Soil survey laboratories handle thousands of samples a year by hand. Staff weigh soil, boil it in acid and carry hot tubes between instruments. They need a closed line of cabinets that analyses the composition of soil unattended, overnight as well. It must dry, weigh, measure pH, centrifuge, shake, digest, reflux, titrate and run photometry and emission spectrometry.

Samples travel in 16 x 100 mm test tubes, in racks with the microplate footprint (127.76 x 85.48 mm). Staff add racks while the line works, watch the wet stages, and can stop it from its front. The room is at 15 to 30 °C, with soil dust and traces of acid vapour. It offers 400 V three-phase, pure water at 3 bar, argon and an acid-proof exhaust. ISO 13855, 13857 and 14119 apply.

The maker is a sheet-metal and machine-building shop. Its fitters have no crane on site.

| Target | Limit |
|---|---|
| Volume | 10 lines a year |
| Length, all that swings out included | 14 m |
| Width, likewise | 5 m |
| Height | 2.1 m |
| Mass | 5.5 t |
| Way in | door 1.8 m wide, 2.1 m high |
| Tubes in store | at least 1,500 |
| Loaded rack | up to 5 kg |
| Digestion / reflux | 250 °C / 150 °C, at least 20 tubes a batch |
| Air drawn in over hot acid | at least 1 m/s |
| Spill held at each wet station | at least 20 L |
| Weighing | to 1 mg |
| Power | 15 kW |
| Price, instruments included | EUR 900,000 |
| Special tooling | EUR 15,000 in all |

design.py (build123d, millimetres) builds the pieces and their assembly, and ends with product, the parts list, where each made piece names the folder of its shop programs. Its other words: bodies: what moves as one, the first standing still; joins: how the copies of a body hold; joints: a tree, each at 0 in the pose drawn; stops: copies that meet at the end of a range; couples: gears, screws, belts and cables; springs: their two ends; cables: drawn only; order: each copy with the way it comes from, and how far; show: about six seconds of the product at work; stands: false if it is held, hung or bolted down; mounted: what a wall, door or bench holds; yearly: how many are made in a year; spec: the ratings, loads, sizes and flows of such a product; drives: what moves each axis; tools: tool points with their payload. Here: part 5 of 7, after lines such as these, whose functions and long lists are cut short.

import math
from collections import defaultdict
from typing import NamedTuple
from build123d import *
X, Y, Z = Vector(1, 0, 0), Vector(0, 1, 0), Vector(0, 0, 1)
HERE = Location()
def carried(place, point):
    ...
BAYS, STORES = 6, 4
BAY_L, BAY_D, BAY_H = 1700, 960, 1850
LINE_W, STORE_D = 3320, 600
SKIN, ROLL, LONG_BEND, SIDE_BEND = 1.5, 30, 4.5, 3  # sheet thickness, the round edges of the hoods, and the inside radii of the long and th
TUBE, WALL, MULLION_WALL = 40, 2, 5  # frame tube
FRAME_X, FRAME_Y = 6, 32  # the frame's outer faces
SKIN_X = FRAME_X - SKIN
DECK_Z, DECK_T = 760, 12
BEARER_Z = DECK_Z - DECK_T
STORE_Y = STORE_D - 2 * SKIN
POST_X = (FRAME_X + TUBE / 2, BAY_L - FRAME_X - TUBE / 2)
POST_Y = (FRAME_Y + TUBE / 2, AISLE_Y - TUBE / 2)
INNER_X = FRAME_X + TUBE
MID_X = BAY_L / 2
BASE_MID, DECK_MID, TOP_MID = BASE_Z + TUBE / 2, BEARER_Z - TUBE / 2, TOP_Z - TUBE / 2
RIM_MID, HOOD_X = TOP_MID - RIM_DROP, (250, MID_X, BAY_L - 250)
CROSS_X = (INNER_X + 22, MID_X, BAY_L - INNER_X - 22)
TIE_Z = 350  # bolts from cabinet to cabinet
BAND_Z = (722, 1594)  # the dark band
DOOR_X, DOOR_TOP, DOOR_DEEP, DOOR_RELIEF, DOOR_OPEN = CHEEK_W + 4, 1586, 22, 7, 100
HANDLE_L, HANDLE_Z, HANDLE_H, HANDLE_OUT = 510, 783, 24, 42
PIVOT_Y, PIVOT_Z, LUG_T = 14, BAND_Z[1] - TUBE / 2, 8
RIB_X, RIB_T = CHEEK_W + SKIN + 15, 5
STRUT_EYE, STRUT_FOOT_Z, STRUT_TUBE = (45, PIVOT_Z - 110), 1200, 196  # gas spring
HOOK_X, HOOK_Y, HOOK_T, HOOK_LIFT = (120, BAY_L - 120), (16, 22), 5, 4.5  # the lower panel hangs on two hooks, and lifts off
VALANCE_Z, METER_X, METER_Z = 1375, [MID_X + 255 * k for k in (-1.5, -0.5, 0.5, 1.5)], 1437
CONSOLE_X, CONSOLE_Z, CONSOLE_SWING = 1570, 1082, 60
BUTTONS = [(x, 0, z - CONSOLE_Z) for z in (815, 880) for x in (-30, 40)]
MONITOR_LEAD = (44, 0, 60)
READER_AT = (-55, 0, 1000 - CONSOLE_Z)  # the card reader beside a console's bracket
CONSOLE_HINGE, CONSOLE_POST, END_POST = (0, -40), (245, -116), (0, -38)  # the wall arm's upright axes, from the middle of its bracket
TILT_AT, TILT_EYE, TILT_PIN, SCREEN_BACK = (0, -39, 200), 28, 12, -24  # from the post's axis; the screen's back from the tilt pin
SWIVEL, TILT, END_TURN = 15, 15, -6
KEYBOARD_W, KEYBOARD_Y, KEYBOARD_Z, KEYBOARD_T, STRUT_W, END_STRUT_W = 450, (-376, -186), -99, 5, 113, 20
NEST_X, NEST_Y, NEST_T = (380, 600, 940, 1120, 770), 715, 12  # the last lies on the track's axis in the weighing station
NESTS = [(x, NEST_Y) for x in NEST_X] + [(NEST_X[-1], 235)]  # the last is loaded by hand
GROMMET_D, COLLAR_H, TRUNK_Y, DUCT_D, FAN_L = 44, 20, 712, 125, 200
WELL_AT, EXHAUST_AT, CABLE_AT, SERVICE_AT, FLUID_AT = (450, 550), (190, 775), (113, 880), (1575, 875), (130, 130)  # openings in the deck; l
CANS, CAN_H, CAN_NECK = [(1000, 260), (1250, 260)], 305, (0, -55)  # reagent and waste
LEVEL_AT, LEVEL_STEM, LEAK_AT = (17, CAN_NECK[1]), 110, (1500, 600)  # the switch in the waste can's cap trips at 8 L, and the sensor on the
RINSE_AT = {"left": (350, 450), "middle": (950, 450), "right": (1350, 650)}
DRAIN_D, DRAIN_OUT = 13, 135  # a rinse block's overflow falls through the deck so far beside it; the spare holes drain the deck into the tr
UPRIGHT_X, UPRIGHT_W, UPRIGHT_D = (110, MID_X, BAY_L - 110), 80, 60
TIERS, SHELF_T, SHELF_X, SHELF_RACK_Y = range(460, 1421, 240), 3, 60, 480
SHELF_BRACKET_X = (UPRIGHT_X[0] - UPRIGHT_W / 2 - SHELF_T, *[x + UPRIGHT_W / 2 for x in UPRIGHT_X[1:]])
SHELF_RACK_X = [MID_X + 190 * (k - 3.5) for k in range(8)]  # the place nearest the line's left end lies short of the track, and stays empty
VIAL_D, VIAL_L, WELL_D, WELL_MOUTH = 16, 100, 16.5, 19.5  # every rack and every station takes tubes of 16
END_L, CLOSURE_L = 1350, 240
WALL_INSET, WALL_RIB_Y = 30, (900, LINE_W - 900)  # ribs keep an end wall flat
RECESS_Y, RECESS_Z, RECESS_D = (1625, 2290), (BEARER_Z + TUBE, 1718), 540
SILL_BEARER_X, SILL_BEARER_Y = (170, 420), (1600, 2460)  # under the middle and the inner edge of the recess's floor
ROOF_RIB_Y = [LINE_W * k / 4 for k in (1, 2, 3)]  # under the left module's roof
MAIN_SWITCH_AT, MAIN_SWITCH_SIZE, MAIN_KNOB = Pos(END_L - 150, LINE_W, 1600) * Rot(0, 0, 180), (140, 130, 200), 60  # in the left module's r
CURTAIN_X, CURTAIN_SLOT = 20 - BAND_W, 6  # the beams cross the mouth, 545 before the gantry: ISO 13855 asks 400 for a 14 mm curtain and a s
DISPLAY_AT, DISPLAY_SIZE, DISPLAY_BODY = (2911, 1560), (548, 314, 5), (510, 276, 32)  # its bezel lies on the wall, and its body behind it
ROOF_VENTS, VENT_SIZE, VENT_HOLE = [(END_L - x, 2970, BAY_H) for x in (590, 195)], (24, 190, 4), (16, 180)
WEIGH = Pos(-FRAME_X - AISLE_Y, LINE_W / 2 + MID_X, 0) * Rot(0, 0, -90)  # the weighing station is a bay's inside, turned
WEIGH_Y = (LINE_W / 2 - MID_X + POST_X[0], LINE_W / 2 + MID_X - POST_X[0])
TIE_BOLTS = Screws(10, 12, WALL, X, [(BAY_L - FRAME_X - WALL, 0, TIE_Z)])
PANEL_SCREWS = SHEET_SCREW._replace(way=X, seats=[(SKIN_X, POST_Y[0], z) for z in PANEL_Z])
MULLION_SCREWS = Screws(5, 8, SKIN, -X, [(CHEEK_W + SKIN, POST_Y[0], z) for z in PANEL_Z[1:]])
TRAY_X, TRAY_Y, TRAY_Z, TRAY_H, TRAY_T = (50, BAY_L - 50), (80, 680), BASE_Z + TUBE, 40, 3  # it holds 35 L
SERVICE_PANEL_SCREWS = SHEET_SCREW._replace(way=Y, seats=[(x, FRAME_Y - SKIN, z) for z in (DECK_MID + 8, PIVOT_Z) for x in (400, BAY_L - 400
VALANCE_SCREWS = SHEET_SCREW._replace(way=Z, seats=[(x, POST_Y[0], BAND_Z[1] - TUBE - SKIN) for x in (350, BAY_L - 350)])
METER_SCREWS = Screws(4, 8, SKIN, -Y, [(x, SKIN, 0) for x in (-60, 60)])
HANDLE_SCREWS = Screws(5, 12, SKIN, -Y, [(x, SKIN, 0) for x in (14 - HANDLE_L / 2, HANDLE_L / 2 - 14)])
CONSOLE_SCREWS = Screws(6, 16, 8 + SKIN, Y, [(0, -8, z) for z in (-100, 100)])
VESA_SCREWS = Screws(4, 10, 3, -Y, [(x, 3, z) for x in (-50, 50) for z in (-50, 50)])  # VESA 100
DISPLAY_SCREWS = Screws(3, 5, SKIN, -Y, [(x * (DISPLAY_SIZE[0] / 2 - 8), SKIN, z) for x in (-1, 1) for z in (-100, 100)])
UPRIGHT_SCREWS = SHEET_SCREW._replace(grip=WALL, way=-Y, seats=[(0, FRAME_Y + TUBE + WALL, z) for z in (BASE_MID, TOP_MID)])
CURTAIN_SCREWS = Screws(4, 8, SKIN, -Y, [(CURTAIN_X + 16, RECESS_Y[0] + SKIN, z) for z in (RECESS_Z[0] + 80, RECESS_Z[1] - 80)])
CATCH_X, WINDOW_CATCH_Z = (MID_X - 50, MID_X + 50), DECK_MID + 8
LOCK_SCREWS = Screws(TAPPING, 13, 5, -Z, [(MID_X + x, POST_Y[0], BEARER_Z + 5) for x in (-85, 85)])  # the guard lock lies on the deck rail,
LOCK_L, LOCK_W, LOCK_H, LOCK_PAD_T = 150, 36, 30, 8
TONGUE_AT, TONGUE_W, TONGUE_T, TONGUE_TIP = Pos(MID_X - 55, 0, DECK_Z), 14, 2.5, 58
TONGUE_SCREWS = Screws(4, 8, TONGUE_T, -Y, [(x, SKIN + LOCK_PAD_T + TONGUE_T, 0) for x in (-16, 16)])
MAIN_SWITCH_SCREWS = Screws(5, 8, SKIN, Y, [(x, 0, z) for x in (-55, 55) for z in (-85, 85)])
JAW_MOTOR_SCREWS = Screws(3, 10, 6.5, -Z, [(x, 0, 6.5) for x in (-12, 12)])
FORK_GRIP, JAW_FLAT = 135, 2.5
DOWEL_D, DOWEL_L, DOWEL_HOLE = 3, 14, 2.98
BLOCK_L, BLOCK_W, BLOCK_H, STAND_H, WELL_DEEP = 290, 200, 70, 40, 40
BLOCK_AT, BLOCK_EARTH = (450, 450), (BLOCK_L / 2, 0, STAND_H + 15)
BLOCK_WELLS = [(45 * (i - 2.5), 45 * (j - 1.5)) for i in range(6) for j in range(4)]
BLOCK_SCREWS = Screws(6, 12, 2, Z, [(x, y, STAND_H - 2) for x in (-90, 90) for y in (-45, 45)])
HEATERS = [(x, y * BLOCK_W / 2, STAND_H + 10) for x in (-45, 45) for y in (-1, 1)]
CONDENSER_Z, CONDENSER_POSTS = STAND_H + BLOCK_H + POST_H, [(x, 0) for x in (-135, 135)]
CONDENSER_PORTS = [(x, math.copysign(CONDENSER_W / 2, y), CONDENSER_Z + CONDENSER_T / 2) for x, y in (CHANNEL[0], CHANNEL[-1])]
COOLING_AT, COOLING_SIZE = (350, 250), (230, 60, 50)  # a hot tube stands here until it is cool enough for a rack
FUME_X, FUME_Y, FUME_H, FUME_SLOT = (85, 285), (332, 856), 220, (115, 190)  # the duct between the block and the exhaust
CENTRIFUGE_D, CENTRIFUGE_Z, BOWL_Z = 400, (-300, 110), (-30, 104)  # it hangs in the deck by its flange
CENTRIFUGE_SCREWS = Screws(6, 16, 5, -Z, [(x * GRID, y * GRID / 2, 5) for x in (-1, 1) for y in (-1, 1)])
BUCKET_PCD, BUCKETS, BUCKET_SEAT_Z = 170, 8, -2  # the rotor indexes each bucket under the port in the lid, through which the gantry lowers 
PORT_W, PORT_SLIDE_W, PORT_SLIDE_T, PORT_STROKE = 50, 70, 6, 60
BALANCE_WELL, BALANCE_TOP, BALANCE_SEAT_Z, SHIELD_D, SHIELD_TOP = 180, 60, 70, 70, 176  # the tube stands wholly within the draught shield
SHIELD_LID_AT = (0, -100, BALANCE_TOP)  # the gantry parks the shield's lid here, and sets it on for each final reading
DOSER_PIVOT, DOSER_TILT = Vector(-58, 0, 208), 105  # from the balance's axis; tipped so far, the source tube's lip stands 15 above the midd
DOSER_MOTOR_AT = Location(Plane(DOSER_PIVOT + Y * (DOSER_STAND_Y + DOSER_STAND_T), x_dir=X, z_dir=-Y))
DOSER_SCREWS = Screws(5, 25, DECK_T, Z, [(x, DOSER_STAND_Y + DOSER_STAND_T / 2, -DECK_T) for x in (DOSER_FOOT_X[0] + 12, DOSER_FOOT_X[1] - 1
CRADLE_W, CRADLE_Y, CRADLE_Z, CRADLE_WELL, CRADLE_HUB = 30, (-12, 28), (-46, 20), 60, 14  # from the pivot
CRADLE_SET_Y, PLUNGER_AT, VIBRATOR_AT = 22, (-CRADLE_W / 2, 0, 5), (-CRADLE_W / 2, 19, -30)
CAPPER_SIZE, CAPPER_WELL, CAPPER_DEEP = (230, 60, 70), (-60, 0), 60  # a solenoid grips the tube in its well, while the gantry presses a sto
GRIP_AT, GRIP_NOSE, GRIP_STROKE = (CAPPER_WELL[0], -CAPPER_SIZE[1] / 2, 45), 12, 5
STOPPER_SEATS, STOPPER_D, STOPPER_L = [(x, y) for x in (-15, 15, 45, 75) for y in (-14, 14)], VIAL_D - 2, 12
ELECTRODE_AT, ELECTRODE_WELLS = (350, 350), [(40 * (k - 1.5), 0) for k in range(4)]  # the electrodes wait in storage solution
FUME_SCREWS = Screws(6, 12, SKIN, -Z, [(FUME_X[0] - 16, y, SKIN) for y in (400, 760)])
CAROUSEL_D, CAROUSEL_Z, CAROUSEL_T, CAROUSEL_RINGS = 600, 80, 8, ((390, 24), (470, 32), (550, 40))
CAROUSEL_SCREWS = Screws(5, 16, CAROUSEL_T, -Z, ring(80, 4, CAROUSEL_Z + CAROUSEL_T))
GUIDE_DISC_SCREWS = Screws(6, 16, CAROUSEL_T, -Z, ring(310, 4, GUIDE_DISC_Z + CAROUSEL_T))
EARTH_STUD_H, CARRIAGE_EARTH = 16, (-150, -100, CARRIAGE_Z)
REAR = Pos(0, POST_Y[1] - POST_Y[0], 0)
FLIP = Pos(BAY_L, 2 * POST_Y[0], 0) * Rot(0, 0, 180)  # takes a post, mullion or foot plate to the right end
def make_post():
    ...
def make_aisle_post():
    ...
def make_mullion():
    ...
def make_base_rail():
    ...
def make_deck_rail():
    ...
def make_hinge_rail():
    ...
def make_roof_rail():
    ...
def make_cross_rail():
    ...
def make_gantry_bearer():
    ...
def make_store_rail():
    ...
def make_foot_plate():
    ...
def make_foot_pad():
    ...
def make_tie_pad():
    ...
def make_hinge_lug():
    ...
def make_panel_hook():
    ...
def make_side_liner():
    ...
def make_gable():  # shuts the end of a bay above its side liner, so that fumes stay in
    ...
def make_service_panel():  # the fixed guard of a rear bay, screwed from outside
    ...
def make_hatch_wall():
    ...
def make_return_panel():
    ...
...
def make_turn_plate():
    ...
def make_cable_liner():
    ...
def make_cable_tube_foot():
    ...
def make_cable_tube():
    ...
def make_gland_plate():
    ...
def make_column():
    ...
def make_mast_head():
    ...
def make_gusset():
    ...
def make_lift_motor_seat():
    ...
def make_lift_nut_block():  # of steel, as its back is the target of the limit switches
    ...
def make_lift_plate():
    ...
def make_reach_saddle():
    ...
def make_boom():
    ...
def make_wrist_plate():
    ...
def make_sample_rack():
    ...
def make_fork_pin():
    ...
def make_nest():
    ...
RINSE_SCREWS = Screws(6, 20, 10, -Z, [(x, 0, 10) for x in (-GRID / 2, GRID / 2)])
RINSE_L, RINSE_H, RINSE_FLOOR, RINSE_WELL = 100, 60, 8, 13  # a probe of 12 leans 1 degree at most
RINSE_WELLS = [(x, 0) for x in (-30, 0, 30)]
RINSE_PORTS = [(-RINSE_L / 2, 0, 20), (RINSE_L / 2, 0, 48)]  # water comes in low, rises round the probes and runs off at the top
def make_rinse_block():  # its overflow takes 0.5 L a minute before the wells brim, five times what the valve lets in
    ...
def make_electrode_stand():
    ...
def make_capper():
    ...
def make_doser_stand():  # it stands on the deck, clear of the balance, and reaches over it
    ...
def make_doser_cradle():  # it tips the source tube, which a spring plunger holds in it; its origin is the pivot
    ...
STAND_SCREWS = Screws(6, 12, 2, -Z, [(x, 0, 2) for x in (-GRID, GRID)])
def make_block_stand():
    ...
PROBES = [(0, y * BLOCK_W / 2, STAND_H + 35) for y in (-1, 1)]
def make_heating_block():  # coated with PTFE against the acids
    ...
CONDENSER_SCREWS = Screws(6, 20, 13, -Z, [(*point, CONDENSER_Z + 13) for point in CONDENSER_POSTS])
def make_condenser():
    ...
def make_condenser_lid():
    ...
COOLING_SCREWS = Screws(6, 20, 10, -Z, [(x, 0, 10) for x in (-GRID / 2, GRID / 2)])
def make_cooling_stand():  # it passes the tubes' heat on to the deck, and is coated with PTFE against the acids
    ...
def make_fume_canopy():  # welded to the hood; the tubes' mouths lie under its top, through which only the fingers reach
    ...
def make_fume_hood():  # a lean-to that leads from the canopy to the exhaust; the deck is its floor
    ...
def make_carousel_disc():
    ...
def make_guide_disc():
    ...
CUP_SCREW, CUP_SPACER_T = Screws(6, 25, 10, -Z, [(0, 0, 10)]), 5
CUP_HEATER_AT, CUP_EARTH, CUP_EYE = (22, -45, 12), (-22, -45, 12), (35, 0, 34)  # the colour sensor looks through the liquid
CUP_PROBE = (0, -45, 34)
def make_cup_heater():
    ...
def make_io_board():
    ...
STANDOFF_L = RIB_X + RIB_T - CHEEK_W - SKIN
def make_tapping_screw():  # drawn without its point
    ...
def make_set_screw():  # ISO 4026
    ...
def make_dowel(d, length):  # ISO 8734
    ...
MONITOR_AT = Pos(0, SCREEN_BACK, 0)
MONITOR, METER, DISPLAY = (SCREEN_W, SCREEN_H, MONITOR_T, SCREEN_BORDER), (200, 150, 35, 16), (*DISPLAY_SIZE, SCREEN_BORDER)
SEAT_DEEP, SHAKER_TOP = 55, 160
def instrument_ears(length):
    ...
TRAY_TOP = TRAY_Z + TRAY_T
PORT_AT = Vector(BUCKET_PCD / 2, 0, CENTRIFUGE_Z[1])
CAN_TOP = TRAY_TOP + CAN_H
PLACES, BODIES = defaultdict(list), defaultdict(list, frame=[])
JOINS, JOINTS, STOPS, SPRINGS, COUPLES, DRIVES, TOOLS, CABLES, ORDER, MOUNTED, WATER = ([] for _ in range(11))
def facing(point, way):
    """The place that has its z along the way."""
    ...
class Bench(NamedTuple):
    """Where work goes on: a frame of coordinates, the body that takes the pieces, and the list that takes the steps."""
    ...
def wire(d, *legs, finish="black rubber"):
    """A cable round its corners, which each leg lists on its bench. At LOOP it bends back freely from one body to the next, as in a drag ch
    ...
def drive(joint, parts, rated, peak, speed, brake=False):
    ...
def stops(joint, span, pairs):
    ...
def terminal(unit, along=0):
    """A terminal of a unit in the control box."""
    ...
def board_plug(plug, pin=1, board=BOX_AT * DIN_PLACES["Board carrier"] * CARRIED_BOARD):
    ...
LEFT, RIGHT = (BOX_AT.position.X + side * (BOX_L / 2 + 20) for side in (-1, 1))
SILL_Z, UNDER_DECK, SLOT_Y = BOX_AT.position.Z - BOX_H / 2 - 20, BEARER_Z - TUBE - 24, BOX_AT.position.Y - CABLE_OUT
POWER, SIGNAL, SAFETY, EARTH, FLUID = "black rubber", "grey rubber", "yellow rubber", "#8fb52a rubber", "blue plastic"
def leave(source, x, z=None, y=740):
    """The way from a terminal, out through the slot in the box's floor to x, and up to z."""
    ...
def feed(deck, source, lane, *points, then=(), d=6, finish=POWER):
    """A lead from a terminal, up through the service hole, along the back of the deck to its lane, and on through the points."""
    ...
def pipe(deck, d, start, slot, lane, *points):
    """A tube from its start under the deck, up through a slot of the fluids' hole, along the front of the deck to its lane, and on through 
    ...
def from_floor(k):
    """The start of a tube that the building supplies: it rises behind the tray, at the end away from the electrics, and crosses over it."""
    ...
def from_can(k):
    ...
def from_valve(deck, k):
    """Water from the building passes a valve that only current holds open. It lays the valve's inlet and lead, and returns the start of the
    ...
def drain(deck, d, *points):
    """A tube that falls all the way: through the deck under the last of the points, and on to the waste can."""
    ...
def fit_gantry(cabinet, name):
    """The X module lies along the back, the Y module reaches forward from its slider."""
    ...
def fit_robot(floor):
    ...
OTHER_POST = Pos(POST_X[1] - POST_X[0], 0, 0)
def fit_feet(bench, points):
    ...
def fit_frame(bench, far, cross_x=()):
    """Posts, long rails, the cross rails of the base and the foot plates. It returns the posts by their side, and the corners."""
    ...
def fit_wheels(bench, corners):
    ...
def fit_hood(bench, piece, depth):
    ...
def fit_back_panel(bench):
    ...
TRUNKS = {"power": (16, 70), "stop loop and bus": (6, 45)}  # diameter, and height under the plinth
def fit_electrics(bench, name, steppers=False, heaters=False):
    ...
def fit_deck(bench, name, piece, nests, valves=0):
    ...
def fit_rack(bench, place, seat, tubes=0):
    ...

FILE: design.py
def to_console(cabinet, console, source, x, z):
    """The legs of a lead from a terminal, under the deck, to a place behind a console."""
    low = UNDER_DECK - console.place.position.Z
    return (cabinet, *leave(source, RIGHT, UNDER_DECK), (RIGHT, 500, UNDER_DECK)), (console, (x, 100, low), (x, 28, low), (x, 28, z))


def fit_console(bench, cabinet, name, kind="Console", turn=0):
    """A wall arm with its monitor and keyboard tray. The post swivels and the head tilts; on a cheek the post stands on a link, which swings aside."""
    bench.stud("Console grommet", [Vector(MONITOR_LEAD) + Y * SKIN], -Y, 15)
    parts, link, axis = [bench.copy(f"{kind} bracket")], bench, END_POST

    def hinged(holder, joint, point, way, span, piece, place=HERE):
        moved = holder.joint(joint, "hinge", point, way, span).at(place)
        parts.append(moved.copy(f"{kind} {piece}"))
        JOINTS[-1]["holds_by"] = parts[-2:]
        return moved

    if kind == "Console":
        link, axis = hinged(bench, name, (*CONSOLE_HINGE, 0), Z, (-CONSOLE_SWING, 0), "arm"), CONSOLE_POST
    column = hinged(link, f"{name} swivel", (*axis, 30), Z, (-SWIVEL - turn, SWIVEL - turn), "post", Pos(*axis) * Rot(0, 0, turn))
    head = hinged(column, f"{name} tilt", TILT_AT, -X, (0, TILT), "head", Pos(*TILT_AT))
    square = Pos(0, KEYBOARD_Y[1]) * Rot(0, 0, -turn) * Pos(0, -KEYBOARD_Y[1])  # the tray is set square to the wall
    bench.step([*parts, column.copy(f"{kind} strut"), column.copy(f"{kind} tray", square)], -Y * 30)
    bench.screw(CONSOLE_SCREWS)
    fit_display(head.at(MONITOR_AT), "Monitor", VESA_SCREWS)
    x, _, z = MONITOR_LEAD
    wire(5, *to_console(cabinet, bench, terminal("Computer", 40), x + 10, z - 20), (bench, (x, 28, z), (x, -20, z), (x + 10, -35, z + 30)), (head, (35, 10, -90), (35, SCREEN_BACK, -90)))


def fit_buttons(bench, cabinet, cheek):
    """Three buttons, the stop button and the card reader."""
    bench.stud("Push button", BUTTONS[:3], -Y)
    bench.stud("Stop button", BUTTONS[3:], -Y)
    for k, (x, _, z) in enumerate(BUTTONS):
        source, lane = board_plug("inputs", 8 + k) if k < 3 else terminal("Safety relay", -25), x + math.copysign(14 + 3 * k, -x)
        wire(4, *to_console(cabinet, bench, source, lane, z - 20), (bench, (x, 28, z), (x, 20, z)), finish=SIGNAL if k < 3 else SAFETY)
    bench.join("glue", "Card reader", Pos(*READER_AT), -Y * 30, cheek)
    x, _, z = Vector(READER_AT) - X * 10
    wire(3, *to_console(cabinet, bench, terminal("Computer", 50), x, z), (bench, (x, 0, z)), finish=SIGNAL)


def fit_display(bench, piece, screws, travel=30):
    JOINS.append([*bench.step([bench.copy(piece), bench.copy(f"{piece} screen")], -Y * travel), "glue"])
    bench.screw(screws)


WINDOW_SIDES = [(lambda x: x, X), (lambda x: BAY_L - x, -X)]


def weld_face(bench, posts, deck_rail, window):
    """The rail, mullions, lugs and hooks that door, cheeks and panel hang on; they are part of the frame that goes to the coater."""
    hinge_rail = bench.weld("Hinge rail", HERE, -Y * 50, *posts)
    if window:
        for end, (x, _) in zip((HERE, FLIP), WINDOW_SIDES):
            bench.weld("Mullion", end, -Y * 50, deck_rail, hinge_rail)
            bench.weld("Hinge lug", Pos(x(RIB_X - 0.5 - LUG_T / 2) - LUG_T / 2, PIVOT_Y, PIVOT_Z) * Rot(0, 90, 0), -Y * 20, hinge_rail)
    for x in HOOK_X:
        bench.weld("Panel hook", Pos(x, 0, 0), -Z * 40, deck_rail)


def fit_lower_panel(bench):
    """It hangs on its hooks, and a magnet keeps its foot in."""
    catch = bench.stud("Magnet catch", [(MID_X, FRAME_Y, BASE_MID)], -Y)[0]
    JOINS.append([bench.put("Lower panel", HERE, Z * (HOOK_LIFT + 0.5), -Y * 80), catch, "magnet"])


def fit_window(bench, name, after):
    door = bench.joint(f"{name} window", "hinge", (MID_X, PIVOT_Y, PIVOT_Z), -X, (0, DOOR_OPEN), **after)
    leaf = door.aside()
    sheet = leaf.put("Window door")
    for x, _ in WINDOW_SIDES:
        leaf.weld("Door rib", Pos(x(RIB_X + RIB_T / 2) - RIB_T / 2, 0, 0), Y * 20, sheet)
    leaf.weld("Lock pad", TONGUE_AT, Y * 20, sheet)
    tape, pane = (leaf.put(piece, HERE, Y * 20) for piece in ("Glazing tape", "Window pane"))
    JOINS.extend(([tape, sheet, "glue"], [pane, tape, "glue"]))
    leaf.put("Handle", Pos(MID_X, 0, HANDLE_Z), -Y * 20)
    leaf.screw(HANDLE_SCREWS.moved(Pos(MID_X, 0, HANDLE_Z)))
    leaf.put("Lock tongue", TONGUE_AT, Y * 20)
    leaf.screw(TONGUE_SCREWS.moved(TONGUE_AT))
    bench.put("Window lock", HERE, -Y * 80)
    bench.screw(LOCK_SCREWS)
    bench.stud("Magnet catch", [(CATCH_X[1], FRAME_Y, WINDOW_CATCH_Z)], -Y)  # the leaf shuts against it, and not against the lock
    eyes = []
    for x, inward in WINDOW_SIDES:
        foot, eye = Vector(x(RIB_X + RIB_T + 4), POST_Y[0], STRUT_FOOT_Z), Vector(x(RIB_X + RIB_T + 4), *STRUT_EYE)
        bench.stud("Strut standoff", [foot - inward * (STANDOFF_L + 4)], inward, 15, [-Y * 100])
        strut = bench.put("Gas spring", Location(Plane(foot, x_dir=X, z_dir=eye - foot)), -Y * 100)
        bench.stud("Long pivot screw", [foot - inward * 4], inward, 20, [-Y * 100])
        SPRINGS.append({"copy": strut, "from": [bench.body, bench.point(foot)], "to": [door.body, bench.point(eye)]})
        eyes.append(eye)
    bench.bring(leaf, f"{name} leaf", -Y * 80)
    for eye, (x, inward) in zip(eyes, WINDOW_SIDES):
        bench.stud("Pivot screw", [(x(RIB_X - 0.5), PIVOT_Y, PIVOT_Z)], inward, 15)
        door.stud("Long pivot screw", [eye - inward * 4], inward, 20, [-Z * 250, Y * 250, inward * 400, Z * 700])

def fit_front(bench, name, valance, after):
    if valance:
        panel = bench.aside()
        panel.put(valance)
        for x in METER_X * (valance == "Meter panel"):
            fit_display(panel.at(Pos(x, FRAME_Y + TUBE, METER_Z)), "pH meter", METER_SCREWS)
        bench.bring(panel, f"{name} valance", -Z * 20, -Y * 120)
        bench.screw(VALANCE_SCREWS)
    if valance == "Meter panel":
        top = METER_Z + METER[1] / 2 - DECK_Z
        for k, x in enumerate(METER_X):
            lane, z = 1612 + 8 * k, top + 18 - 4 * k
            feed(bench.at(Pos(0, 0, DECK_Z)), terminal("Computer", -30), lane, (lane, 100, 8), (lane, 100, z), (1446, 100, z), (1446, 55, z), (x, 55, z), (x, 55, top), d=3, finish=SIGNAL)
    bench.put("Left cheek", HERE, -Y * 80)
    cheek = bench.aside()
    sheet = cheek.put("Right cheek")
    cheek.weld("Console pad", Pos(CONSOLE_X, 0, CONSOLE_Z), Y * 20, sheet)
    bench.bring(cheek, f"{name} cheek", -Y * 80)
    for end in (HERE, FLIP):
        bench.screw(PANEL_SCREWS.only(1, 2).moved(end))
        bench.screw(MULLION_SCREWS.moved(end))
    fit_window(bench, name, after)
    console = bench.at(Pos(CONSOLE_X, 0, CONSOLE_Z))
    fit_buttons(console, bench, sheet)
    fit_console(console, bench, f"{name} console")
    x, z = MID_X + LOCK_L / 2, BEARER_Z + LOCK_H - 8
    wire(4, (bench, *leave(terminal("Safety relay", -20), LEFT, UNDER_DECK), (LEFT, 200, UNDER_DECK), (x + 50, 100, UNDER_DECK), (x + 50, 27, UNDER_DECK), (x + 50, 27, z), (x + 30, POST_Y[0], z), (x, POST_Y[0], z)), finish=SAFETY)


def fit_cans(bay, tray):
    """The cans, and the two switches that shut the water off."""
    for point in CANS:
        bay.join("rests", "Reagent can", Pos(*point, 0), Z * 1750, tray)
    level = Vector(*CANS[1], CAN_TOP) + LEVEL_AT
    bay.stud("Level switch", [level], Z, 1450)
    bay.join("rests", "Leak sensor", Pos(*LEAK_AT, TRAY_TOP), Z * 1750, tray)
    for pin, (x, y, z) in ((14, level + Z * 18), (15, (*LEAK_AT, TRAY_TOP + 14))):
        wire(3, (bay, *leave(board_plug("inputs", pin), RIGHT, z + 50), (RIGHT, y, z + 50), (x, y, z + 50), (x, y, z)), finish=SIGNAL)


def fit_bay(bay, name, process, deck="Deck", valance=None, front=True, after=None, aisle_tie=True, closed_end=False, sensor=False, hot=False, carousel=False, valves=1):
    pairs, corners = fit_frame(bay, REAR, CROSS_X)
    floor_rails = [f"Cross rail-{len(PLACES['Cross rail']) - k}" for k in range(len(CROSS_X))]
    rails = [bay.weld("Deck rail", side, way * 50, *pair) for side, way, pair in zip((HERE, REAR), (-Y, Y), pairs)]
    for x in CROSS_X:
        bay.weld("Cross rail", Pos(x, 0, DECK_MID), Z * 50, *rails)
    liners = []
    for end, inward, posts in zip((HERE, OTHER_POST), (X, -X), zip(*pairs)):
        bearer = bay.weld("Gantry bearer", end, inward * -50, *posts)
        if hot:
            bay.weld("Gable", HERE if end is HERE else Pos(BAY_L - FRAME_X - SKIN_X, 0, 0), inward * -20, bearer, posts[1])
        liners.append(bay.weld("Side liner", Pos(INNER_X if end is HERE else BAY_L - INNER_X - SKIN, 0, 0), inward * 20, *posts))
    bay.weld("Hatch wall", HERE, Y * 20, *pairs[1])
    if closed_end:
        bay.weld("Return panel", HERE, X * 20, pairs[1][1])
    for y, pair in list(zip(POST_Y, pairs))[: 1 + aisle_tie]:
        bay.weld("Tie pad", Pos(0, y, 0), -X * 20, pair[0])
    weld_face(bay, pairs[0], rails[0], front)
    fit_wheels(bay, corners)
    tray = bay.put("Spill tray", HERE, Z * 5, -Y * 760)
    JOINS.extend([tray, rail, "rests"] for rail in floor_rails)
    fit_electrics(bay, name, carousel, hot)
    fit_cans(bay, tray)
    nests = DECK_NESTS[deck][-2:] if carousel else DECK_NESTS[deck][:2]
    fit_rack(bay, Pos(*nests[0], DECK_Z + NEST_T), fit_deck(bay, name, deck, nests, valves)[0])
    process(bay.at(Pos(0, 0, DECK_Z)), name)
    if sensor:
        bay.join("glue", "Vapour sensor", facing((BAY_L - INNER_X - SKIN, 380, 1230), -X), -X * 30, liners[1])
        feed(bay.at(Pos(0, 0, DECK_Z)), terminal("Computer", -40), 1640, (1640, 380, 8), (1640, 380, 1210 - DECK_Z), d=4, finish=SIGNAL)
    fit_gantry(bay, name)
    fit_lower_panel(bay)
    if front:
        fit_front(bay, name, valance, {"after": {after: -CONSOLE_SWING}} if after else {})
    else:
        bay.put("Service panel", HERE, -Y * 80)
        bay.screw(SERVICE_PANEL_SCREWS)
    fit_hood(bay, "Hood", BAY_D)


def fit_store(store, name, aisle_tie):
    far = Pos(0, STORE_Y - TUBE / 2 - POST_Y[0], 0)
    pairs, corners = fit_frame(store, far)
    for x, outward, posts in zip(POST_X, (-X, X), zip(*pairs)):
        for z in (BASE_MID, RIM_MID):
            store.weld("Store rail", Pos(x, 0, z), outward * 50, *posts)
        store.weld("Store liner", Pos(INNER_X if x < MID_X else BAY_L - INNER_X - SKIN, 0, 0), outward * -20, *posts)
    for y, pair in list(zip((POST_Y[0], STORE_Y - TUBE / 2), pairs))[: 1 + aisle_tie]:
        store.weld("Tie pad", Pos(0, y, 0), -X * 20, pair[0])
    fit_wheels(store, corners)
    stack = store.aside()
    uprights = stack.put_all("Upright", [Pos(x, 0, 0) for x in UPRIGHT_X])
    shelves = [stack.weld("Shelf", Pos(0, 0, z), Y * 30, *uprights) for z in TIERS]
    for strip in ("Shelf back", "Shelf lip"):
        JOINS.extend([*pair, "weld"] for pair in zip(stack.put_all(strip, [Pos(0, 0, z) for z in TIERS], Y * 30), shelves))
    for x, upright in zip(SHELF_BRACKET_X, uprights):
        stack.weld("Shelf bracket", Pos(x, 0, 0), -Y * 480, upright, *shelves)
    store.bring(stack, f"{name} shelves", Z * 1750)
    store.screw(*[UPRIGHT_SCREWS.moved(Pos(x, 0, 0)) for x in UPRIGHT_X])
    for tier, column in ((1, 5), (2, 3)):
        fit_rack(store, Pos(SHELF_RACK_X[column], SHELF_RACK_Y, TIERS[tier]), shelves[tier])
    fit_back_panel(store)
    fit_hood(store, "Store hood", STORE_D - SKIN)


# ---- What stands on the decks

INSTRUMENTS = {"Shaker": (360, 300, 96, 0), "Dosing pump": (160, 120, 170, 0),
               "Dryer": (340, 260, 200, 6), "Homogeniser": (170, 220, 160, 1), "Photometer": (320, 240, 150, 1), "Incubator": (340, 260, 200, 6),
               "Spectrometer": (560, 380, 240, 6)}
MOVING = ("Shaker", "Dosing pump", "Homogeniser")  # a stop cuts them


def fit_instrument(deck, piece, x, y, lane=None):
    place, side, back = Pos(x, y, 0), x + INSTRUMENTS[piece][0] / 2, y + INSTRUMENTS[piece][1] / 2
    supply, lane = terminal("Branch breakers", 15) if piece in MOVING else terminal("Disconnect"), lane or side + 60
    for source, lane, row, d, finish in ((supply, lane, y + 40, 6, POWER), (terminal("Computer", -20), lane + 10, y + 25, 4, SIGNAL)):
        feed(deck, source, lane, *([(lane, row, 8), (side + 30, row, 24), (side, row, 24)] if lane > side else [(lane, back + 40, 8), (lane, back, 20)]), d=d, finish=finish)
    unit = deck.put(piece, place, Z * 30)
    deck.screw(instrument_ears(INSTRUMENTS[piece][0]).moved(place))
    return unit


def fit_capped_tube(bench, point, holder):
    tube = bench.join("rests", "Sample tube", Pos(*point), Z * 80, holder)
    bench.join("press", "Stopper", Pos(*point) * Pos(0, 0, VIAL_L), Z * 20, tube)


def fit_capper(deck, name, x, y, lane):
    """The gantry stoppers each tube here before it is shaken, and opens it again afterward."""
    station = deck.at(Pos(x, y, 0))
    holder = station.put("Capper", HERE, Z * 30)
    station.screw(RINSE_SCREWS, then=[Z * 60])
    case, span = station.at(facing(GRIP_AT, -Y)), (0, GRIP_STROKE)
    plunger = case.joint(f"{name} capper", "slide", (0, 0, 0), -Z, span)
    parts = case.step([case.copy("Tube solenoid"), plunger.copy("Tube solenoid plunger")], Z * 30)
    stops(plunger.body, span, [parts[::-1]] * 2)
    drive(plunger.body, parts, 30, 40, 100)
    for seat in STOPPER_SEATS[:2]:
        station.join("rests", "Stopper", Pos(*seat, CAPPER_SIZE[2]), Z * 20, holder)
    tail = carried(deck.place.inverse() * case.place, (0, 0, 45))
    feed(deck, board_plug("outputs", 7), lane, (lane, tail.Y - 30, 8), tail - Y * 30, tail, d=4)


def fit_dosing(deck, pump, rinse, lane=None):
    """A pump that doses reagent, or draws a sample, through a probe that the gantry carries, and the block in which probes are parked and rinsed."""
    fit_instrument(deck, "Dosing pump", *pump, lane)
    station, (length, _, height, _) = deck.at(Pos(*rinse, 0)), INSTRUMENTS["Dosing pump"]
    holder = station.put("Rinse block", HERE, Z * 30)
    station.screw(RINSE_SCREWS)
    for port, way in zip(RINSE_PORTS, (-X, X)):
        station.stud("Hose fitting", [port], way, 12, [Z * 50])
    station.join("rests", "Dosing probe", Pos(*RINSE_WELLS[-1], RINSE_FLOOR), Z * 60, holder)
    (x, y), (_, _, low), (_, _, high), mouth = rinse, *RINSE_PORTS, RINSE_L / 2 + 18
    pipe(deck, 3, from_can(0), 0, pump[0] + 125, (pump[0] + 125, pump[1] - 40, 6), (pump[0] + length / 2, pump[1] - 40, 60))
    wire(3, (deck, (*pump, height), (*pump, height + 40)), (station, (*RINSE_WELLS[-1], height + 40), (*RINSE_WELLS[-1], RINSE_FLOOR + 150)), finish=FLUID)
    pipe(deck, 8, from_valve(deck, 0), 1, x + 140, (x + 140, y - 60, 6), (x - 130, y - 60, 6), (x - 130, y, low + 2), (x - mouth, y, low))  # pure water
    drain(deck, 8, (x + mouth, y, high), (x + DRAIN_OUT, y, high - 3))  # the overflow


def fit_carousel(deck, name, place):
    table = deck.at(place)
    disc = table.rotor(f"{name} carousel")
    drive(disc.body, table.step([table.copy("Rotary table"), disc.copy("Rotary table output")], Z * 30), 4, 8, 180)
    table.screw(instrument_ears(130))
    disc.put("Carousel disc", HERE, Z * 20)
    disc.screw(CAROUSEL_SCREWS)
    disc.stud("Carousel post", [(x, y, CAROUSEL_Z + CAROUSEL_T) for x, y, _ in GUIDE_DISC_SCREWS.seats], Z)
    disc.put("Guide disc", HERE, Z * 20)
    disc.screw(GUIDE_DISC_SCREWS)
    x, y, _ = carried(place, (0, 150, 0))
    feed(deck, terminal("Stepper drive", -35), x, (x, y + 80, 8), (x, y + 20, 9))  # motor, encoder and home sensor


def fit_block(deck, name, condenser=False):
    x, y = BLOCK_AT
    unit = deck.aside().at(Pos(x, y, 0))
    heater = unit.put("Heating block")
    unit.put("Block stand", HERE, -Z * 45)
    unit.screw(BLOCK_SCREWS)
    unit.stud("Earth stud", [BLOCK_EARTH], X)
    for side, piece in ((-1, "Temperature probe"), (1, "Thermal cut-out")):
        unit.stud("Cartridge heater", [seat for seat in HEATERS if seat[1] * side > 0], Y * side, 90)
        unit.stud(piece, [seat for seat in PROBES if seat[1] * side > 0], Y * side)
    if condenser:
        unit.stud("Condenser post", [(x, y, STAND_H + BLOCK_H) for x, y in CONDENSER_POSTS], Z)
        cooler = unit.aside()
        cooler.weld("Condenser lid", HERE, Z * 20, cooler.put("Condenser"))
        unit.bring(cooler, f"{name} condenser", Z * 20)
        unit.screw(CONDENSER_SCREWS, then=[Z * 30])
        for side, port in zip((-1, 1), CONDENSER_PORTS):
            lane = x + BLOCK_L / 2 + 115 + 8 * side
            unit.stud("Hose fitting", [port], Y * side)
            mouth, bend = (Vector(port) + (x, y + side * out, 0) for out in (18, 50))
            pipe(deck, 8, from_floor(2) if side > 0 else from_valve(deck, 1), 3 + (side > 0), lane, (lane, bend.Y, 6), (lane, bend.Y, bend.Z), bend, mouth)  # cooling water, from and to the floor
            WATER.append(unit.point(port))
    deck.bring(unit, f"{name} block", Z * 30)
    deck.screw(STAND_SCREWS.moved(Pos(x, y, 0)))
    duct = deck.aside()
    duct.weld("Fume canopy", HERE, X * 20, duct.put("Fume hood"))
    deck.bring(duct, f"{name} fume hood", Z * FUME_H)
    deck.screw(FUME_SCREWS)
    for well in BLOCK_WELLS[9:11] * condenser:
        unit.beside(deck).join("rests", "Reflux tube", Pos(*well, STAND_H + BLOCK_H - WELL_DEEP), Z * 140, heater)
    deck.put("Cooling stand", Pos(*COOLING_AT, 0), Z * 30)
    deck.screw(COOLING_SCREWS.moved(Pos(*COOLING_AT, 0)), then=[Z * 30])
    stud = Vector(BLOCK_EARTH) + (x + EARTH_STUD_H, y, 0)
    feed(deck, terminal("Disconnect", 20), x + 230, (x + 230, y + 60, 8), stud + X * 50, stud, d=4, finish=EARTH)
    face, round_x, z = BLOCK_W / 2, BLOCK_L / 2 + 20, PROBES[0][2]
    feed(deck, terminal("Heater relay", 15), x + 40, (x + 40, y + face + 50, 8), (x, y + face + 50, z), (x, y + face + 14, z))
    feed(deck, terminal("Heater relay", -15), x + 55, (x + 55, y + face + 70, 8), (x + round_x, y + face + 40, 8), (x + round_x, y - face - 50, 8), (x, y - face - 50, z), (x, y - face - 14, z), d=4)
    for hx, hy, hz in HEATERS:  # from the cut-out to each heater
        side = math.copysign(1, hy)
        way_round = [(round_x, face + 45, hz), (round_x, -face - 35, hz)] * (side < 0)
        wire(4, (deck.at(Pos(x, y, 0)), (0, face + 14, z), (0, face + 40, z), *way_round, (hx, side * (face + 35), hz), (hx, side * (face + 7), hz)), finish="white rubber")


LEFT_DOSING, REAR_DOSING = ((350, 250), RINSE_AT["left"]), ((950, 650), RINSE_AT["middle"])  # pump and rinse block


def ph_process(deck, name):
    """Each meter has its electrode, which the gantry dips into a tube, rinses and puts back."""
    fit_dosing(deck, *LEFT_DOSING)
    station = deck.at(Pos(*ELECTRODE_AT, 0))
    stand = station.put("Electrode stand", HERE, Z * 30)
    station.screw(RINSE_SCREWS, then=[Z * 60])
    for k, ((x, y), meter) in enumerate(zip(ELECTRODE_WELLS, METER_X)):
        station.join("rests", "pH electrode", Pos(x, y, RINSE_FLOOR), Z * 60, stand)
        high, z = 190 + 6 * k, METER_Z - METER[1] / 2 - DECK_Z
        wire(3, (station, (x, y, RINSE_FLOOR + 150), (x, y, high)), (deck, (200, ELECTRODE_AT[1], high), (200, 110, high), (200, 110, z - 25), (meter, 110, z - 25), (meter, 55, z - 25), (meter, 55, z)))


def centrifuge_process(deck, name):
    """The hatch slides open, the rotor brings each bucket under it."""
    unit, span = deck.at(Pos(*WELL_AT, 0)), (0, PORT_STROKE)
    rotor, hatch = unit.rotor(f"{name} rotor"), unit.joint(f"{name} hatch", "slide", PORT_AT + (0, PORT_STROKE, PORT_SLIDE_T / 2), -Y, span)
    case, buckets, slide = unit.step([unit.copy("Centrifuge"), rotor.copy("Centrifuge rotor"), hatch.copy("Centrifuge hatch")], Z * 330)
    unit.screw(CENTRIFUGE_SCREWS)
    stops(hatch.body, span, [(slide, case)] * 2)
    drive(rotor.body, (case, buckets), 1.9, 4, 27000)
    drive(hatch.body, (case, slide), 20, 40, 60)
    rotor.join("rests", "Sample tube", Pos(PORT_AT.X, 0, BUCKET_SEAT_Z), Z * 130, buckets)
    for d, source, z, finish in ((8, terminal("Branch breakers", 25), 520, POWER), (4, terminal("Computer", -20), 550, SIGNAL)):
        wire(d, (deck.at(Pos(0, 0, -DECK_Z)), *leave(source, LEFT, z), (LEFT, WELL_AT[1], z), (WELL_AT[0] + CENTRIFUGE_D / 2, WELL_AT[1], z)), finish=finish)
    fit_dosing(deck, LEFT_DOSING[0], RINSE_AT["middle"], 700)


def shaker_process(deck, name):
    shaker = fit_instrument(deck, "Shaker", *BLOCK_AT)
    for well in (BLOCK_WELLS[0], BLOCK_WELLS[-1]):
        fit_capped_tube(deck, Vector(BLOCK_AT) + (*well, SHAKER_TOP - SEAT_DEEP), shaker)
    fit_capper(deck, name, 350, 250, 200)
    fit_dosing(deck, *REAR_DOSING)


def digestion_process(deck, name):
    fit_block(deck, name)
    fit_dosing(deck, *REAR_DOSING)


def reflux_process(deck, name):
    fit_block(deck, name, condenser=True)
    fit_dosing(deck, *REAR_DOSING)


def titration_process(deck, name):
    """The probe doses into a heated tube until its colour turns."""
    fit_carousel(deck, name, Pos(450, 550, 0) * Rot(0, 0, 90))
    fit_dosing(deck, (950, 250), RINSE_AT["right"], 1520)
    for k, x in enumerate((850, 1050, 1250)):
        place = Pos(x, 450, CUP_SPACER_T) * Rot(0, 0, 90)
        deck.put("Cup spacer", Pos(x, 450, 0), Z * 20)
        cup = deck.aside().at(place)
        cup.put("Cup heater")
        cup.stud("PTC heater", [CUP_HEATER_AT], -Y, 90)
        cup.stud("Earth stud", [CUP_EARTH], -Y)
        cup.stud("Temperature probe", [CUP_PROBE], -Y)
        cup.stud("Colour sensor", [CUP_EYE], X)
        deck.bring(cup, f"{name} cup {k + 1}", Z * 30)
        deck.screw(CUP_SCREW.moved(place))
        mouth, stud, eye, probe = (carried(place, point) for point in (CUP_HEATER_AT, CUP_EARTH, CUP_EYE, CUP_PROBE))
        lane, row = 1180 + 14 * k, 575 - 14 * k
        feed(deck, terminal("Heater relay", 14 + 4 * k), lane, (lane, row, 8), (mouth.X + 40, row, 8), mouth + X * 40, mouth + X * 7, d=4)
        feed(deck, terminal("Disconnect", 20), lane + 4, (lane + 4, row - 4, 8), (stud.X + 50, row - 4, 8), stud + X * 50, stud + X * EARTH_STUD_H, d=4, finish=EARTH)
        feed(deck, terminal("Computer", -20), lane + 8, (lane + 8, row - 8, 8), (x, row - 8, 8), eye + Y * 45, eye + Y * 20, d=3, finish=SIGNAL)
        feed(deck, terminal("Heater relay", -14 - 4 * k), lane + 11, (lane + 11, row + 4, 8), (probe.X + 60, row + 4, 8), probe + X * 60, probe + X * 14, d=3, finish=SIGNAL)


def liquid_process(deck, name):
    fit_dosing(deck, *LEFT_DOSING)
    for piece, x, y in (("Incubator", 850, 450), ("Photometer", 1250, 250)):
        fit_instrument(deck, piece, x, y)


def spectrometer_process(deck, name):
    (x, y), (pump, _) = (1150, 450), LEFT_DOSING
    fit_dosing(deck, *LEFT_DOSING)
    fit_instrument(deck, "Spectrometer", x, y)
    side = x - INSTRUMENTS["Spectrometer"][0] / 2
    wire(3, (deck, (pump[0] + INSTRUMENTS["Dosing pump"][0] / 2, pump[1], 120), (side - 100, pump[1], 120), (side - 100, y - 120, 120), (side, y - 120, 120)), finish=FLUID)  # the sample's uptake
    pipe(deck, 6, from_floor(1), 3, side - 60, (side - 60, y - 80, 6), (side, y - 80, 30))  # argon
    drain(deck, 6, (RINSE_AT["middle"][0] + DRAIN_OUT, RINSE_AT["middle"][1], 0))  # from the spray chamber


def fit_doser(deck, name, balance):
    """The gantry sets a source tube in the cradle and an empty one on the balance; the cradle tips and shakes until the balance reads the weight."""
    station, cradle = deck.at(Pos(*WELL_AT, 0)), deck.at(Pos(*WELL_AT, 0)).joint(f"{name} doser", "hinge", DOSER_PIVOT, Y, (0, DOSER_TILT))
    unit = station.aside()
    unit.put("Doser stand")
    motor = unit.step([unit.copy("Doser motor", DOSER_MOTOR_AT), cradle.copy("Doser motor shaft", DOSER_MOTOR_AT)], Y * 30)
    unit.screw(JAW_MOTOR_SCREWS.moved(DOSER_MOTOR_AT))
    drive(cradle.body, motor, 1.2, 2, 90)
    cradle = cradle.at(Pos(DOSER_PIVOT)).beside(unit)
    holder = cradle.put("Doser cradle", HERE, -Y * 20)
    cradle.stud("Set screw", [(JAW_FLAT + 4, CRADLE_SET_Y, 0)], X, 20)
    cradle.step([cradle.copy(piece, facing(PLUNGER_AT, -X)) for piece in ("Spring plunger", "Plunger pin")], -X * 30)
    cradle.stud("Vibrator", [VIBRATOR_AT], -X, 12)
    station.bring(unit, f"{name} doser", Z * 120)
    station.screw(DOSER_SCREWS, then=[-Z * 60, -Y * 1400])
    cradle.beside(deck).join("rests", "Sample tube", Pos(0, 0, CRADLE_Z[1] - CRADLE_WELL), Z * 80, holder)
    station.join("rests", "Sample tube", Pos(0, 0, BALANCE_SEAT_Z), Z * 120, balance)
    station.join("rests", "Shield lid", Pos(*SHIELD_LID_AT), Z * 30, balance)
    tail = carried(Pos(*WELL_AT, 0) * DOSER_MOTOR_AT, (0, 0, -62))
    feed(deck, terminal("Stepper drive", -10), tail.X, (tail.X, tail.Y + 40, 8), tail + Y * 40, tail)
    x, y, z = Vector(WELL_AT) + DOSER_PIVOT + VIBRATOR_AT
    feed(deck, board_plug("outputs", 6), x - 120, (x - 120, y, 8), (x - 120, y, z), then=[(cradle, Vector(VIBRATOR_AT) - X * 30, Vector(VIBRATOR_AT) - X * 12)], d=3)


# ---- End modules


def fit_loading_wall(end):
    """The left module's wall, with the recess and its light curtain, the display and the console."""
    wall, station = end.aside(), end.at(END_WEIGH)
    sheet = wall.put("Loading wall")
    recess = (HERE, Pos(0, sum(RECESS_Y), sum(RECESS_Z)) * Rot(180, 0, 0))
    liner = wall.weld("Recess liner", recess[0], X * 20, sheet)
    wall.weld("Recess liner", recess[1], X * 20, sheet, liner)
    wall.weld("Console pad", END_CONSOLE, X * 20, sheet)
    for side in recess:
        wall.at(side).put("Light curtain", HERE, -Y * 30)
        wall.at(side).screw(CURTAIN_SCREWS)
        x, y, _ = carried(side, (CURTAIN_X + 8, RECESS_Y[0] - 15, 0))
        wire(4, (station, *leave(terminal("Safety relay", -20), LEFT, UNDER_DECK), (LEFT, 300, UNDER_DECK)), (end, (x, y, UNDER_DECK), (x, y, RECESS_Z[0])), finish=SAFETY)
    fit_display(wall.at(DISPLAY_PLACE), "Wall display", DISPLAY_SCREWS, 50)
    low = UNDER_DECK - DISPLAY_AT[1]
    wire(5, (station, *leave(terminal("Computer", 60), LEFT, UNDER_DECK), (LEFT, -200, UNDER_DECK)), (end.at(DISPLAY_PLACE), (0, 290, low), (0, 290, 0), (0, DISPLAY_BODY[2], 0)))
    fit_console(wall.at(END_CONSOLE), station, "end console", "End console", END_TURN)
    return wall, sheet


def fit_end_hoods(end, length):
    """The large hood is lowered beside its place and pushed in under the skirt; the small one closes the rear. It returns the large one."""
    if length == END_L:
        roof, back = end.aside(), end.aside()
        cover = roof.put("End hood")
        for y in ROOF_RIB_Y:
            roof.weld("Roof rib", Pos(0, y, 0), -Z * 40, cover)
        for point in ROOF_VENTS:
            roof.join("glue", "Roof vent", Pos(*point), Z * 20, cover)
        end.bring(roof, "end roof", -Y * 80, Z * 1900)
        back.put("Rear end hood")
        back.at(MAIN_SWITCH_AT).put("Main switch", HERE, Y * 50)
        back.screw(MAIN_SWITCH_SCREWS.moved(MAIN_SWITCH_AT))
        end.bring(back, "rear hood", Y * 140)
    else:
        cover = end.put("Front closure hood", HERE, Y * 80, Z * 1900)
        end.put("Closure hood", HERE, -Y * 80)
    seam = END_Y[length == END_L]
    end.screw(seam_screws(length, seam - SEAM_SCREW_Y, seam + SEAM_SCREW_Y))
    end.screw(skirt_screws(length), skirt_screws(length).moved(Pos(0, END_Y[1] - END_Y[0], 0)))
    return cover

def fit_end(end, length):
    """The left module holds the weighing station; the short one only closes the line."""
    left, inner = length == END_L, Pos(length - INNER_X, 0, 0)
    kind, down = "End" if left else "Closure", Pos(0, 0, BASE_MID - TOP_MID)
    base = end.put_all("End rail", (END_FLIP, inner * down))
    posts = {y: [end.weld("End post", side * Pos(0, y, 0), Z * 20, rail) for side, rail in zip((HERE, inner), base)] for y in END_Y + WEIGH_Y * left}
    top = [end.weld("End rail", side, Z * 20, *[pair[k] for pair in posts.values()]) for k, side in enumerate((HERE, inner))]
    for y, outward in zip(END_Y, (-Y, Y)):
        end.weld(f"{kind} tie", Pos(0, y, TOP_MID), outward * 50, *top)
        tie = end.weld(f"{kind} tie", Pos(0, y, BASE_MID), outward * 50, *base)
        for x in end_feet_x(length):
            end.weld("Foot pad", Pos(x, y, 0), -Z * 20, tie)
    end.weld("Tie pad", Pos(length, END_Y[1], 0), X * 20, posts[END_Y[1]][1])
    if left:
        fit_weighing(end, posts, base, top)
    else:
        end.put("Closure wall", HERE, X * 20)
        end.screw(SERVICE_SCREWS.moved(inner), SERVICE_SCREWS.moved(inner * down), then=[-X * 40])
    fit_feet(end, [(x, y, 0) for x in end_feet_x(length) for y in END_Y])
    for side in (end, end.at(END_FLIP)):
        side.put("Long band", LONG_BAND_AT, -X * 20)
        side.screw(BAND_SCREWS)
        side.put("Upright band", UPRIGHT_BAND_AT, -X * 20)
        side.screw(UPRIGHT_BAND_SCREWS, then=[X * 40, -Y * 100])
    if left:
        wall, sheet = fit_loading_wall(end)
    else:
        wall = end.aside()
        sheet = wall.put("End wall")
    for y in WALL_RIB_Y:
        wall.weld("Wall rib", Pos(0, y, 0), X * 20, sheet)
    end.bring(wall, f"{kind.lower()} wall", -X * 560)
    end.screw(WALL_SCREWS, WALL_SCREWS.moved(END_FLIP))
    cover = fit_end_hoods(end, length)
    if left:
        end.join("glue", "Band trim", Pos(length, 0, 0), -Y * 20, cover)
    else:
        end.join("glue", "Band trim", Pos(length, LINE_W, sum(BAND_Z) - 2) * Rot(180, 0, 0), Y * 20, cover)


def fit_weighing(end, posts, base, top):
    bay, name = end.at(END_WEIGH), "weighing"
    sides = list(zip(*[posts[y] for y in WEIGH_Y]))
    rails = [bay.weld("Deck rail", side, way * 50, *pair) for side, way, pair in zip((REAR * Pos(0, INNER_X - END_L, 0), REAR), (-Y, Y), sides)]
    ties = [end.weld("End tie", Pos(0, carried(END_WEIGH, (x, 0, 0)).Y, DECK_MID), Z * 50, *rails) for x in CROSS_X]
    for x in SILL_BEARER_X:
        end.weld("Sill bearer", Pos(x, 0, 0), Z * 50, *ties[:2])
    for y in WEIGH_Y:
        end.weld("End bearer", Pos(0, y - WEIGH_Y[1], 0), Y * 50, *posts[y])
    end.weld("End hatch wall", HERE, X * 20, base[1], top[1], sides[1][1])
    fit_electrics(bay, name, steppers=True)
    pedestal = bay.put("Balance pedestal", Pos(*WELL_AT, 0), Z * 1850)
    MOUNTED.append(pedestal)  # it stands on the floor by its weight, clear of the frame
    fit_rack(bay, Pos(*NESTS[-1], DECK_Z + NEST_T), fit_deck(bay, name, "Well deck", DECK_NESTS["Well deck"])[1], 4)
    deck = bay.at(Pos(0, 0, DECK_Z))
    fit_doser(deck, name, deck.join("rests", "Balance", Pos(*WELL_AT, 0), Z * 30, pedestal))
    fit_carousel(deck, name, Pos(1250, 550, 0) * Rot(0, 0, 90))
    fit_instrument(deck, "Dryer", 450, 250, 600)
    fit_capped_tube(deck, (750, 450, INSTRUMENTS["Homogeniser"][2] - SEAT_DEEP), fit_instrument(deck, "Homogeniser", 750, 450, 880))
    fit_capper(deck, name, 950, 250, 1072)
    feed(deck, terminal("Computer", -40), 490, (490, 670, 8), (490, WELL_AT[1] + 70, 40), d=5, finish=SIGNAL)
    fit_gantry(bay, name)


# ---- The line

FRONT_BAYS = [("pH", ph_process, {"valance": "Meter panel", "aisle_tie": False}),
              ("centrifuge", centrifuge_process, {"valance": "Fume valance", "deck": "Centrifuge deck"}),
              ("shaker", shaker_process, {"valance": "Fume valance"}),
              ("digestion", digestion_process, {"deck": "Fume deck", "sensor": True, "hot": True}),
              ("reflux", reflux_process, {"deck": "Fume deck", "valance": "Fume valance", "hot": True, "valves": 2}),
              ("titration", titration_process, {"deck": "Fume deck", "sensor": True, "hot": True, "carousel": True})]
REAR_BAYS = [("liquids", liquid_process, {"closed_end": True}), ("spectrometer", spectrometer_process, {"deck": "Fume deck", "aisle_tie": False})]
AISLE_END = BAYS * BAY_L - ROLL
AISLE_CORNERS = [(ROLL, BAY_D, "End hood-1", "Hood-1"), (AISLE_END, BAY_D, "Front closure hood-1", f"Hood-{BAYS}"),
                 (AISLE_END, LINE_W - BAY_D, "Front closure hood-1", f"Hood-{BAYS + len(REAR_BAYS)}"), (ROLL, LINE_W - STORE_D + SKIN, "End hood-1", "Store hood-1")]


def roll_in(floor, name, place, build, *words, **more):
    cabinet = floor.aside().at(place)
    build(cabinet, *words, **more)
    floor.bring(cabinet, name, X * 100)


def tie(floor, place, *ys, way=None):
    """Bolts from the cabinet at the place into the next. A bay's are reached from under the plinth, or with its lower panel off."""
    for y in ys:
        floor.at(place).screw(TIE_BOLTS.moved(Pos(0, y, 0)), then=way or [-X * 910, Y * (TRAY_Y[1] + 18 - y), Z * (60 - TIE_Z), -Y * 900])


def lay_out():
    floor = Bench()
    roll_in(floor, "left module", Pos(-END_L, 0, 0), fit_end, END_L)
    fit_robot(floor)
    for k, (name, process, words) in enumerate(FRONT_BAYS):
        roll_in(floor, f"{name} bay", Pos(k * BAY_L, 0, 0), fit_bay, name, process, after=k and f"{FRONT_BAYS[k - 1][0]} console", **words)
        tie(floor, Pos((k - 1) * BAY_L, 0, 0), *POST_Y[: 1 + (k > 0)])
    for k in range(BAYS):
        place = Pos((k + 1) * BAY_L, LINE_W, 0) * HALF_TURN
        if k < STORES:
            roll_in(floor, f"store {k + 1}", place, fit_store, f"store {k + 1}", k < STORES - 1)
        else:
            name, process, words = REAR_BAYS[k - STORES]
            roll_in(floor, f"{name} bay", place, fit_bay, name, process, front=False, **words)
        tie(floor, place, POST_Y[0], *[STORE_Y - TUBE / 2] * (0 < k < STORES), *[POST_Y[1]] * (k > STORES), way=[-X * 190, Y * 700, Z * 1700] * (k < STORES))  # a store is reached from the aisle
    place = Pos(BAYS * BAY_L + CLOSURE_L, LINE_W, 0) * HALF_TURN
    roll_in(floor, "closure", place, fit_end, CLOSURE_L)
    tie(floor, Pos((BAYS - 1) * BAY_L, 0, 0), POST_Y[0])
    tie(floor, place * Pos(CLOSURE_L - BAY_L, 0, 0), POST_Y[0], way=[-X * 100, Y * 100, Z * (60 - TIE_Z), -X * 400])
    for k, (x, y, *hoods) in enumerate(AISLE_CORNERS):
        floor.join("glue", "Aisle corner", Pos(x, y, 0) * Rot(0, 0, 90 * k), Z * 80, *hoods)
    x0, x1, y1 = carried(WEIGH, (0, TRUNK_Y, 0)).X, BAYS * BAY_L + CLOSURE_L / 2, LINE_W - TRUNK_Y
    inlet, outlet = (carried(Pos(-END_L, 0, 0) * MAIN_SWITCH_AT, (x, MAIN_SWITCH_SIZE[1] - 25, -MAIN_SWITCH_SIZE[2] / 2)) for x in (-30, 30))
    wire(TRUNKS["power"][0], (floor, (inlet.X, inlet.Y, 0), inlet))  # the only feed, from the building's floor to the main switch
    for k, (d, z) in enumerate(TRUNKS.values()):  # under every station
        y = y1 + 200 - 80 * k
        start = [(x0, y, 0)] if k else [outlet, (outlet.X, outlet.Y, z)]
        wire(d, (floor, *start, (x0, y, z), (x0, TRUNK_Y, z), (x1, TRUNK_Y, z), (x1, y1, z), (STORES * BAY_L, y1, z)))


lay_out()


def copies(piece, name):
    return [place * piece for place in PLACES[name]]


if __name__ == "__main__":
    assembly = Compound(children=[
        *copies(make_post(), "Post"),  # Post
        *copies(make_aisle_post(), "Aisle post"),  # Aisle post
        *copies(make_mullion(), "Mullion"),  # Mullion
        *copies(make_base_rail(), "Base rail"),  # Base rail
        *copies(make_deck_rail(), "Deck rail"),  # Deck rail
        *copies(make_hinge_rail(), "Hinge rail"),  # Hinge rail
        *copies(make_roof_rail(), "Roof rail"),  # Roof rail
        *copies(make_cross_rail(), "Cross rail"),  # Cross rail
        *copies(make_gantry_bearer(), "Gantry bearer"),  # Gantry bearer
        *copies(make_store_rail(), "Store rail"),  # Store rail
        *copies(make_foot_plate(), "Foot plate"),  # Foot plate
        *copies(make_foot_pad(), "Foot pad"),  # Foot pad
        *copies(make_tie_pad(), "Tie pad"),  # Tie pad
        *copies(make_hinge_lug(), "Hinge lug"),  # Hinge lug
        *copies(make_panel_hook(), "Panel hook"),  # Panel hook
        *copies(make_end_rail(), "End rail"),  # End rail
        *copies(make_end_post(), "End post"),  # End post
        *copies(make_end_tie(), "End tie"),  # End tie
        *copies(make_closure_tie(), "Closure tie"),  # Closure tie
        *copies(make_end_bearer(), "End bearer"),  # End bearer
        *copies(make_sill_bearer(), "Sill bearer"),  # Sill bearer
        *copies(make_side_liner(), "Side liner"),  # Side liner
        *copies(make_gable(), "Gable"),  # Gable
        *copies(make_hatch_wall(), "Hatch wall"),  # Hatch wall
        *copies(make_return_panel(), "Return panel"),  # Return panel
        *copies(make_hood(), "Hood"),  # Hood
        *copies(make_store_hood(), "Store hood"),  # Store hood
        *copies(make_aisle_corner(), "Aisle corner"),  # Aisle corner
        *copies(make_back_panel(), "Back panel"),  # Back panel
        *copies(make_service_panel(), "Service panel"),  # Service panel
        *copies(make_lower_panel(), "Lower panel"),  # Lower panel
        *copies(make_fume_valance(), "Fume valance"),  # Fume valance
        *copies(make_meter_panel(), "Meter panel"),  # Meter panel
        *copies(make_store_liner(), "Store liner"),  # Store liner
        *copies(make_end_hood(), "End hood"),  # End hood
        *copies(make_rear_end_hood(), "Rear end hood"),  # Rear end hood
        *copies(make_closure_hood(), "Closure hood"),  # Closure hood
        *copies(make_front_closure_hood(), "Front closure hood"),  # Front closure hood
        *copies(make_roof_rib(), "Roof rib"),  # Roof rib
        *copies(make_end_hatch_wall(), "End hatch wall"),  # End hatch wall
        *copies(make_closure_wall(), "Closure wall"),  # Closure wall
        *copies(make_end_wall(), "End wall"),  # End wall
        *copies(make_loading_wall(), "Loading wall"),  # Loading wall
        *copies(make_wall_rib(), "Wall rib"),  # Wall rib
        *copies(make_recess_liner(), "Recess liner"),  # Recess liner
        *copies(make_left_cheek(), "Left cheek"),  # Left cheek
        *copies(make_right_cheek(), "Right cheek"),  # Right cheek
        *copies(make_window_door(), "Window door"),  # Window door
        *copies(make_band_trim(), "Band trim"),  # Band trim
        *copies(make_console_pad(), "Console pad"),  # Console pad
        *copies(make_door_rib(), "Door rib"),  # Door rib
        *copies(make_lock_pad(), "Lock pad"),  # Lock pad
        *copies(make_long_band(), "Long band"),  # Long band
        *copies(make_upright_band(), "Upright band"),  # Upright band
        *copies(make_upright(), "Upright"),  # Upright
        *copies(make_shelf(), "Shelf"),  # Shelf
        *copies(make_shelf_back(), "Shelf back"),  # Shelf back
        *copies(make_shelf_lip(), "Shelf lip"),  # Shelf lip
        *copies(make_window_pane(), "Window pane"),  # Window pane
        *copies(make_block_stand(), "Block stand"),  # Block stand
        *copies(make_fume_hood(), "Fume hood"),  # Fume hood
        *copies(make_fume_canopy(), "Fume canopy"),  # Fume canopy
        *copies(make_cable_trough(), "Cable trough"),  # Cable trough
        *copies(make_carriage_cover(), "Carriage cover"),  # Carriage cover
        *copies(make_mast_head(), "Mast head"),  # Mast head
        *copies(make_deck(), "Deck"),  # Deck
        *copies(make_fume_deck(), "Fume deck"),  # Fume deck
        *copies(make_centrifuge_deck(), "Centrifuge deck"),  # Centrifuge deck
        *copies(make_well_deck(), "Well deck"),  # Well deck
        *copies(make_handle(), "Handle"),  # Handle
        *copies(make_nest(), "Nest"),  # Nest
        *copies(make_tube_finger(), "Tube finger"),  # Tube finger
        *copies(make_motor_bracket(), "Motor bracket"),  # Motor bracket
        *copies(make_idler_bracket(), "Idler bracket"),  # Idler bracket
        *copies(make_belt_clamp(), "Belt clamp"),  # Belt clamp
        *copies(make_belt_tab(), "Belt tab"),  # Belt tab
        *copies(make_head_bracket(), "Head bracket"),  # Head bracket
        *copies(make_quill(), "Quill"),  # Quill
        *copies(make_gripper_body(), "Gripper body"),  # Gripper body
        *copies(make_fork_finger(), "Fork finger"),  # Fork finger
        *copies(make_fork_pin(), "Fork pin"),  # Fork pin
        *copies(make_carriage_plate(), "Carriage plate"),  # Carriage plate
        *copies(make_pedestal_wall(), "Pedestal wall"),  # Pedestal wall
        *copies(make_pedestal_top(), "Pedestal top"),  # Pedestal top
        *copies(make_turn_motor_seat(), "Turn motor seat"),  # Turn motor seat
        *copies(make_belt_tension_bar(), "Belt tension bar"),  # Belt tension bar
        *copies(make_turn_plate(), "Turn plate"),  # Turn plate
        *copies(make_gusset(), "Gusset"),  # Gusset
        *copies(make_lift_motor_seat(), "Lift motor seat"),  # Lift motor seat
        *copies(make_lift_nut_block(), "Lift nut block"),  # Lift nut block
        *copies(make_lift_plate(), "Lift plate"),  # Lift plate
        *copies(make_reach_saddle(), "Reach saddle"),  # Reach saddle
        *copies(make_wrist_plate(), "Wrist plate"),  # Wrist plate
        *copies(make_heating_block(), "Heating block"),  # Heating block
        *copies(make_cooling_stand(), "Cooling stand"),  # Cooling stand
        *copies(make_condenser(), "Condenser"),  # Condenser
        *copies(make_condenser_lid(), "Condenser lid"),  # Condenser lid
        *copies(make_carousel_disc(), "Carousel disc"),  # Carousel disc
        *copies(make_guide_disc(), "Guide disc"),  # Guide disc
        *copies(make_cup_heater(), "Cup heater"),  # Cup heater
        *copies(make_doser_stand(), "Doser stand"),  # Doser stand
        *copies(make_doser_cradle(), "Doser cradle"),  # Doser cradle
        *copies(make_reach_beam(), "Reach beam"),  # Reach beam
        *copies(make_boom(), "Boom"),  # Boom
        *copies(make_column(), "Column"),  # Column
        *copies(make_cable_liner(), "Cable liner"),  # Cable liner
        *copies(make_cable_tube(), "Cable tube"),  # Cable tube
        *copies(make_cable_tube_foot(), "Cable tube foot"),  # Cable tube foot
        *copies(make_gland_plate(), "Gland plate"),  # Gland plate
        *copies(make_rinse_block(), "Rinse block"),  # Rinse block
        *copies(make_electrode_stand(), "Electrode stand"),  # Electrode stand
        *copies(make_capper(), "Capper"),  # Capper
        *copies(make_sample_rack(), "Sample rack"),  # Sample rack
        *copies(make_jaw_pinion(), "Jaw pinion"),  # Jaw pinion
        *copies(make_jaw_rack(), "Jaw rack"),  # Jaw rack
        *copies(make_bed_beam(), "Bed beam"),  # Bed beam
        *copies(make_rail_seat(), "Rail seat"),  # Rail seat
        *copies(make_sleeper(), "Sleeper"),  # Sleeper
        *copies(make_splice_plate(), "Splice plate"),  # Splice plate
        *copies(make_io_board(), "IO board"),  # IO board
        *copies(make_tapping_screw(), "Tapping screw"),  # Tapping screw
        *copies(make_set_screw(), "Set screw"),  # Set screw
        *copies(make_dowel(DOWEL_D, DOWEL_L), "Dowel"),  # Dowel
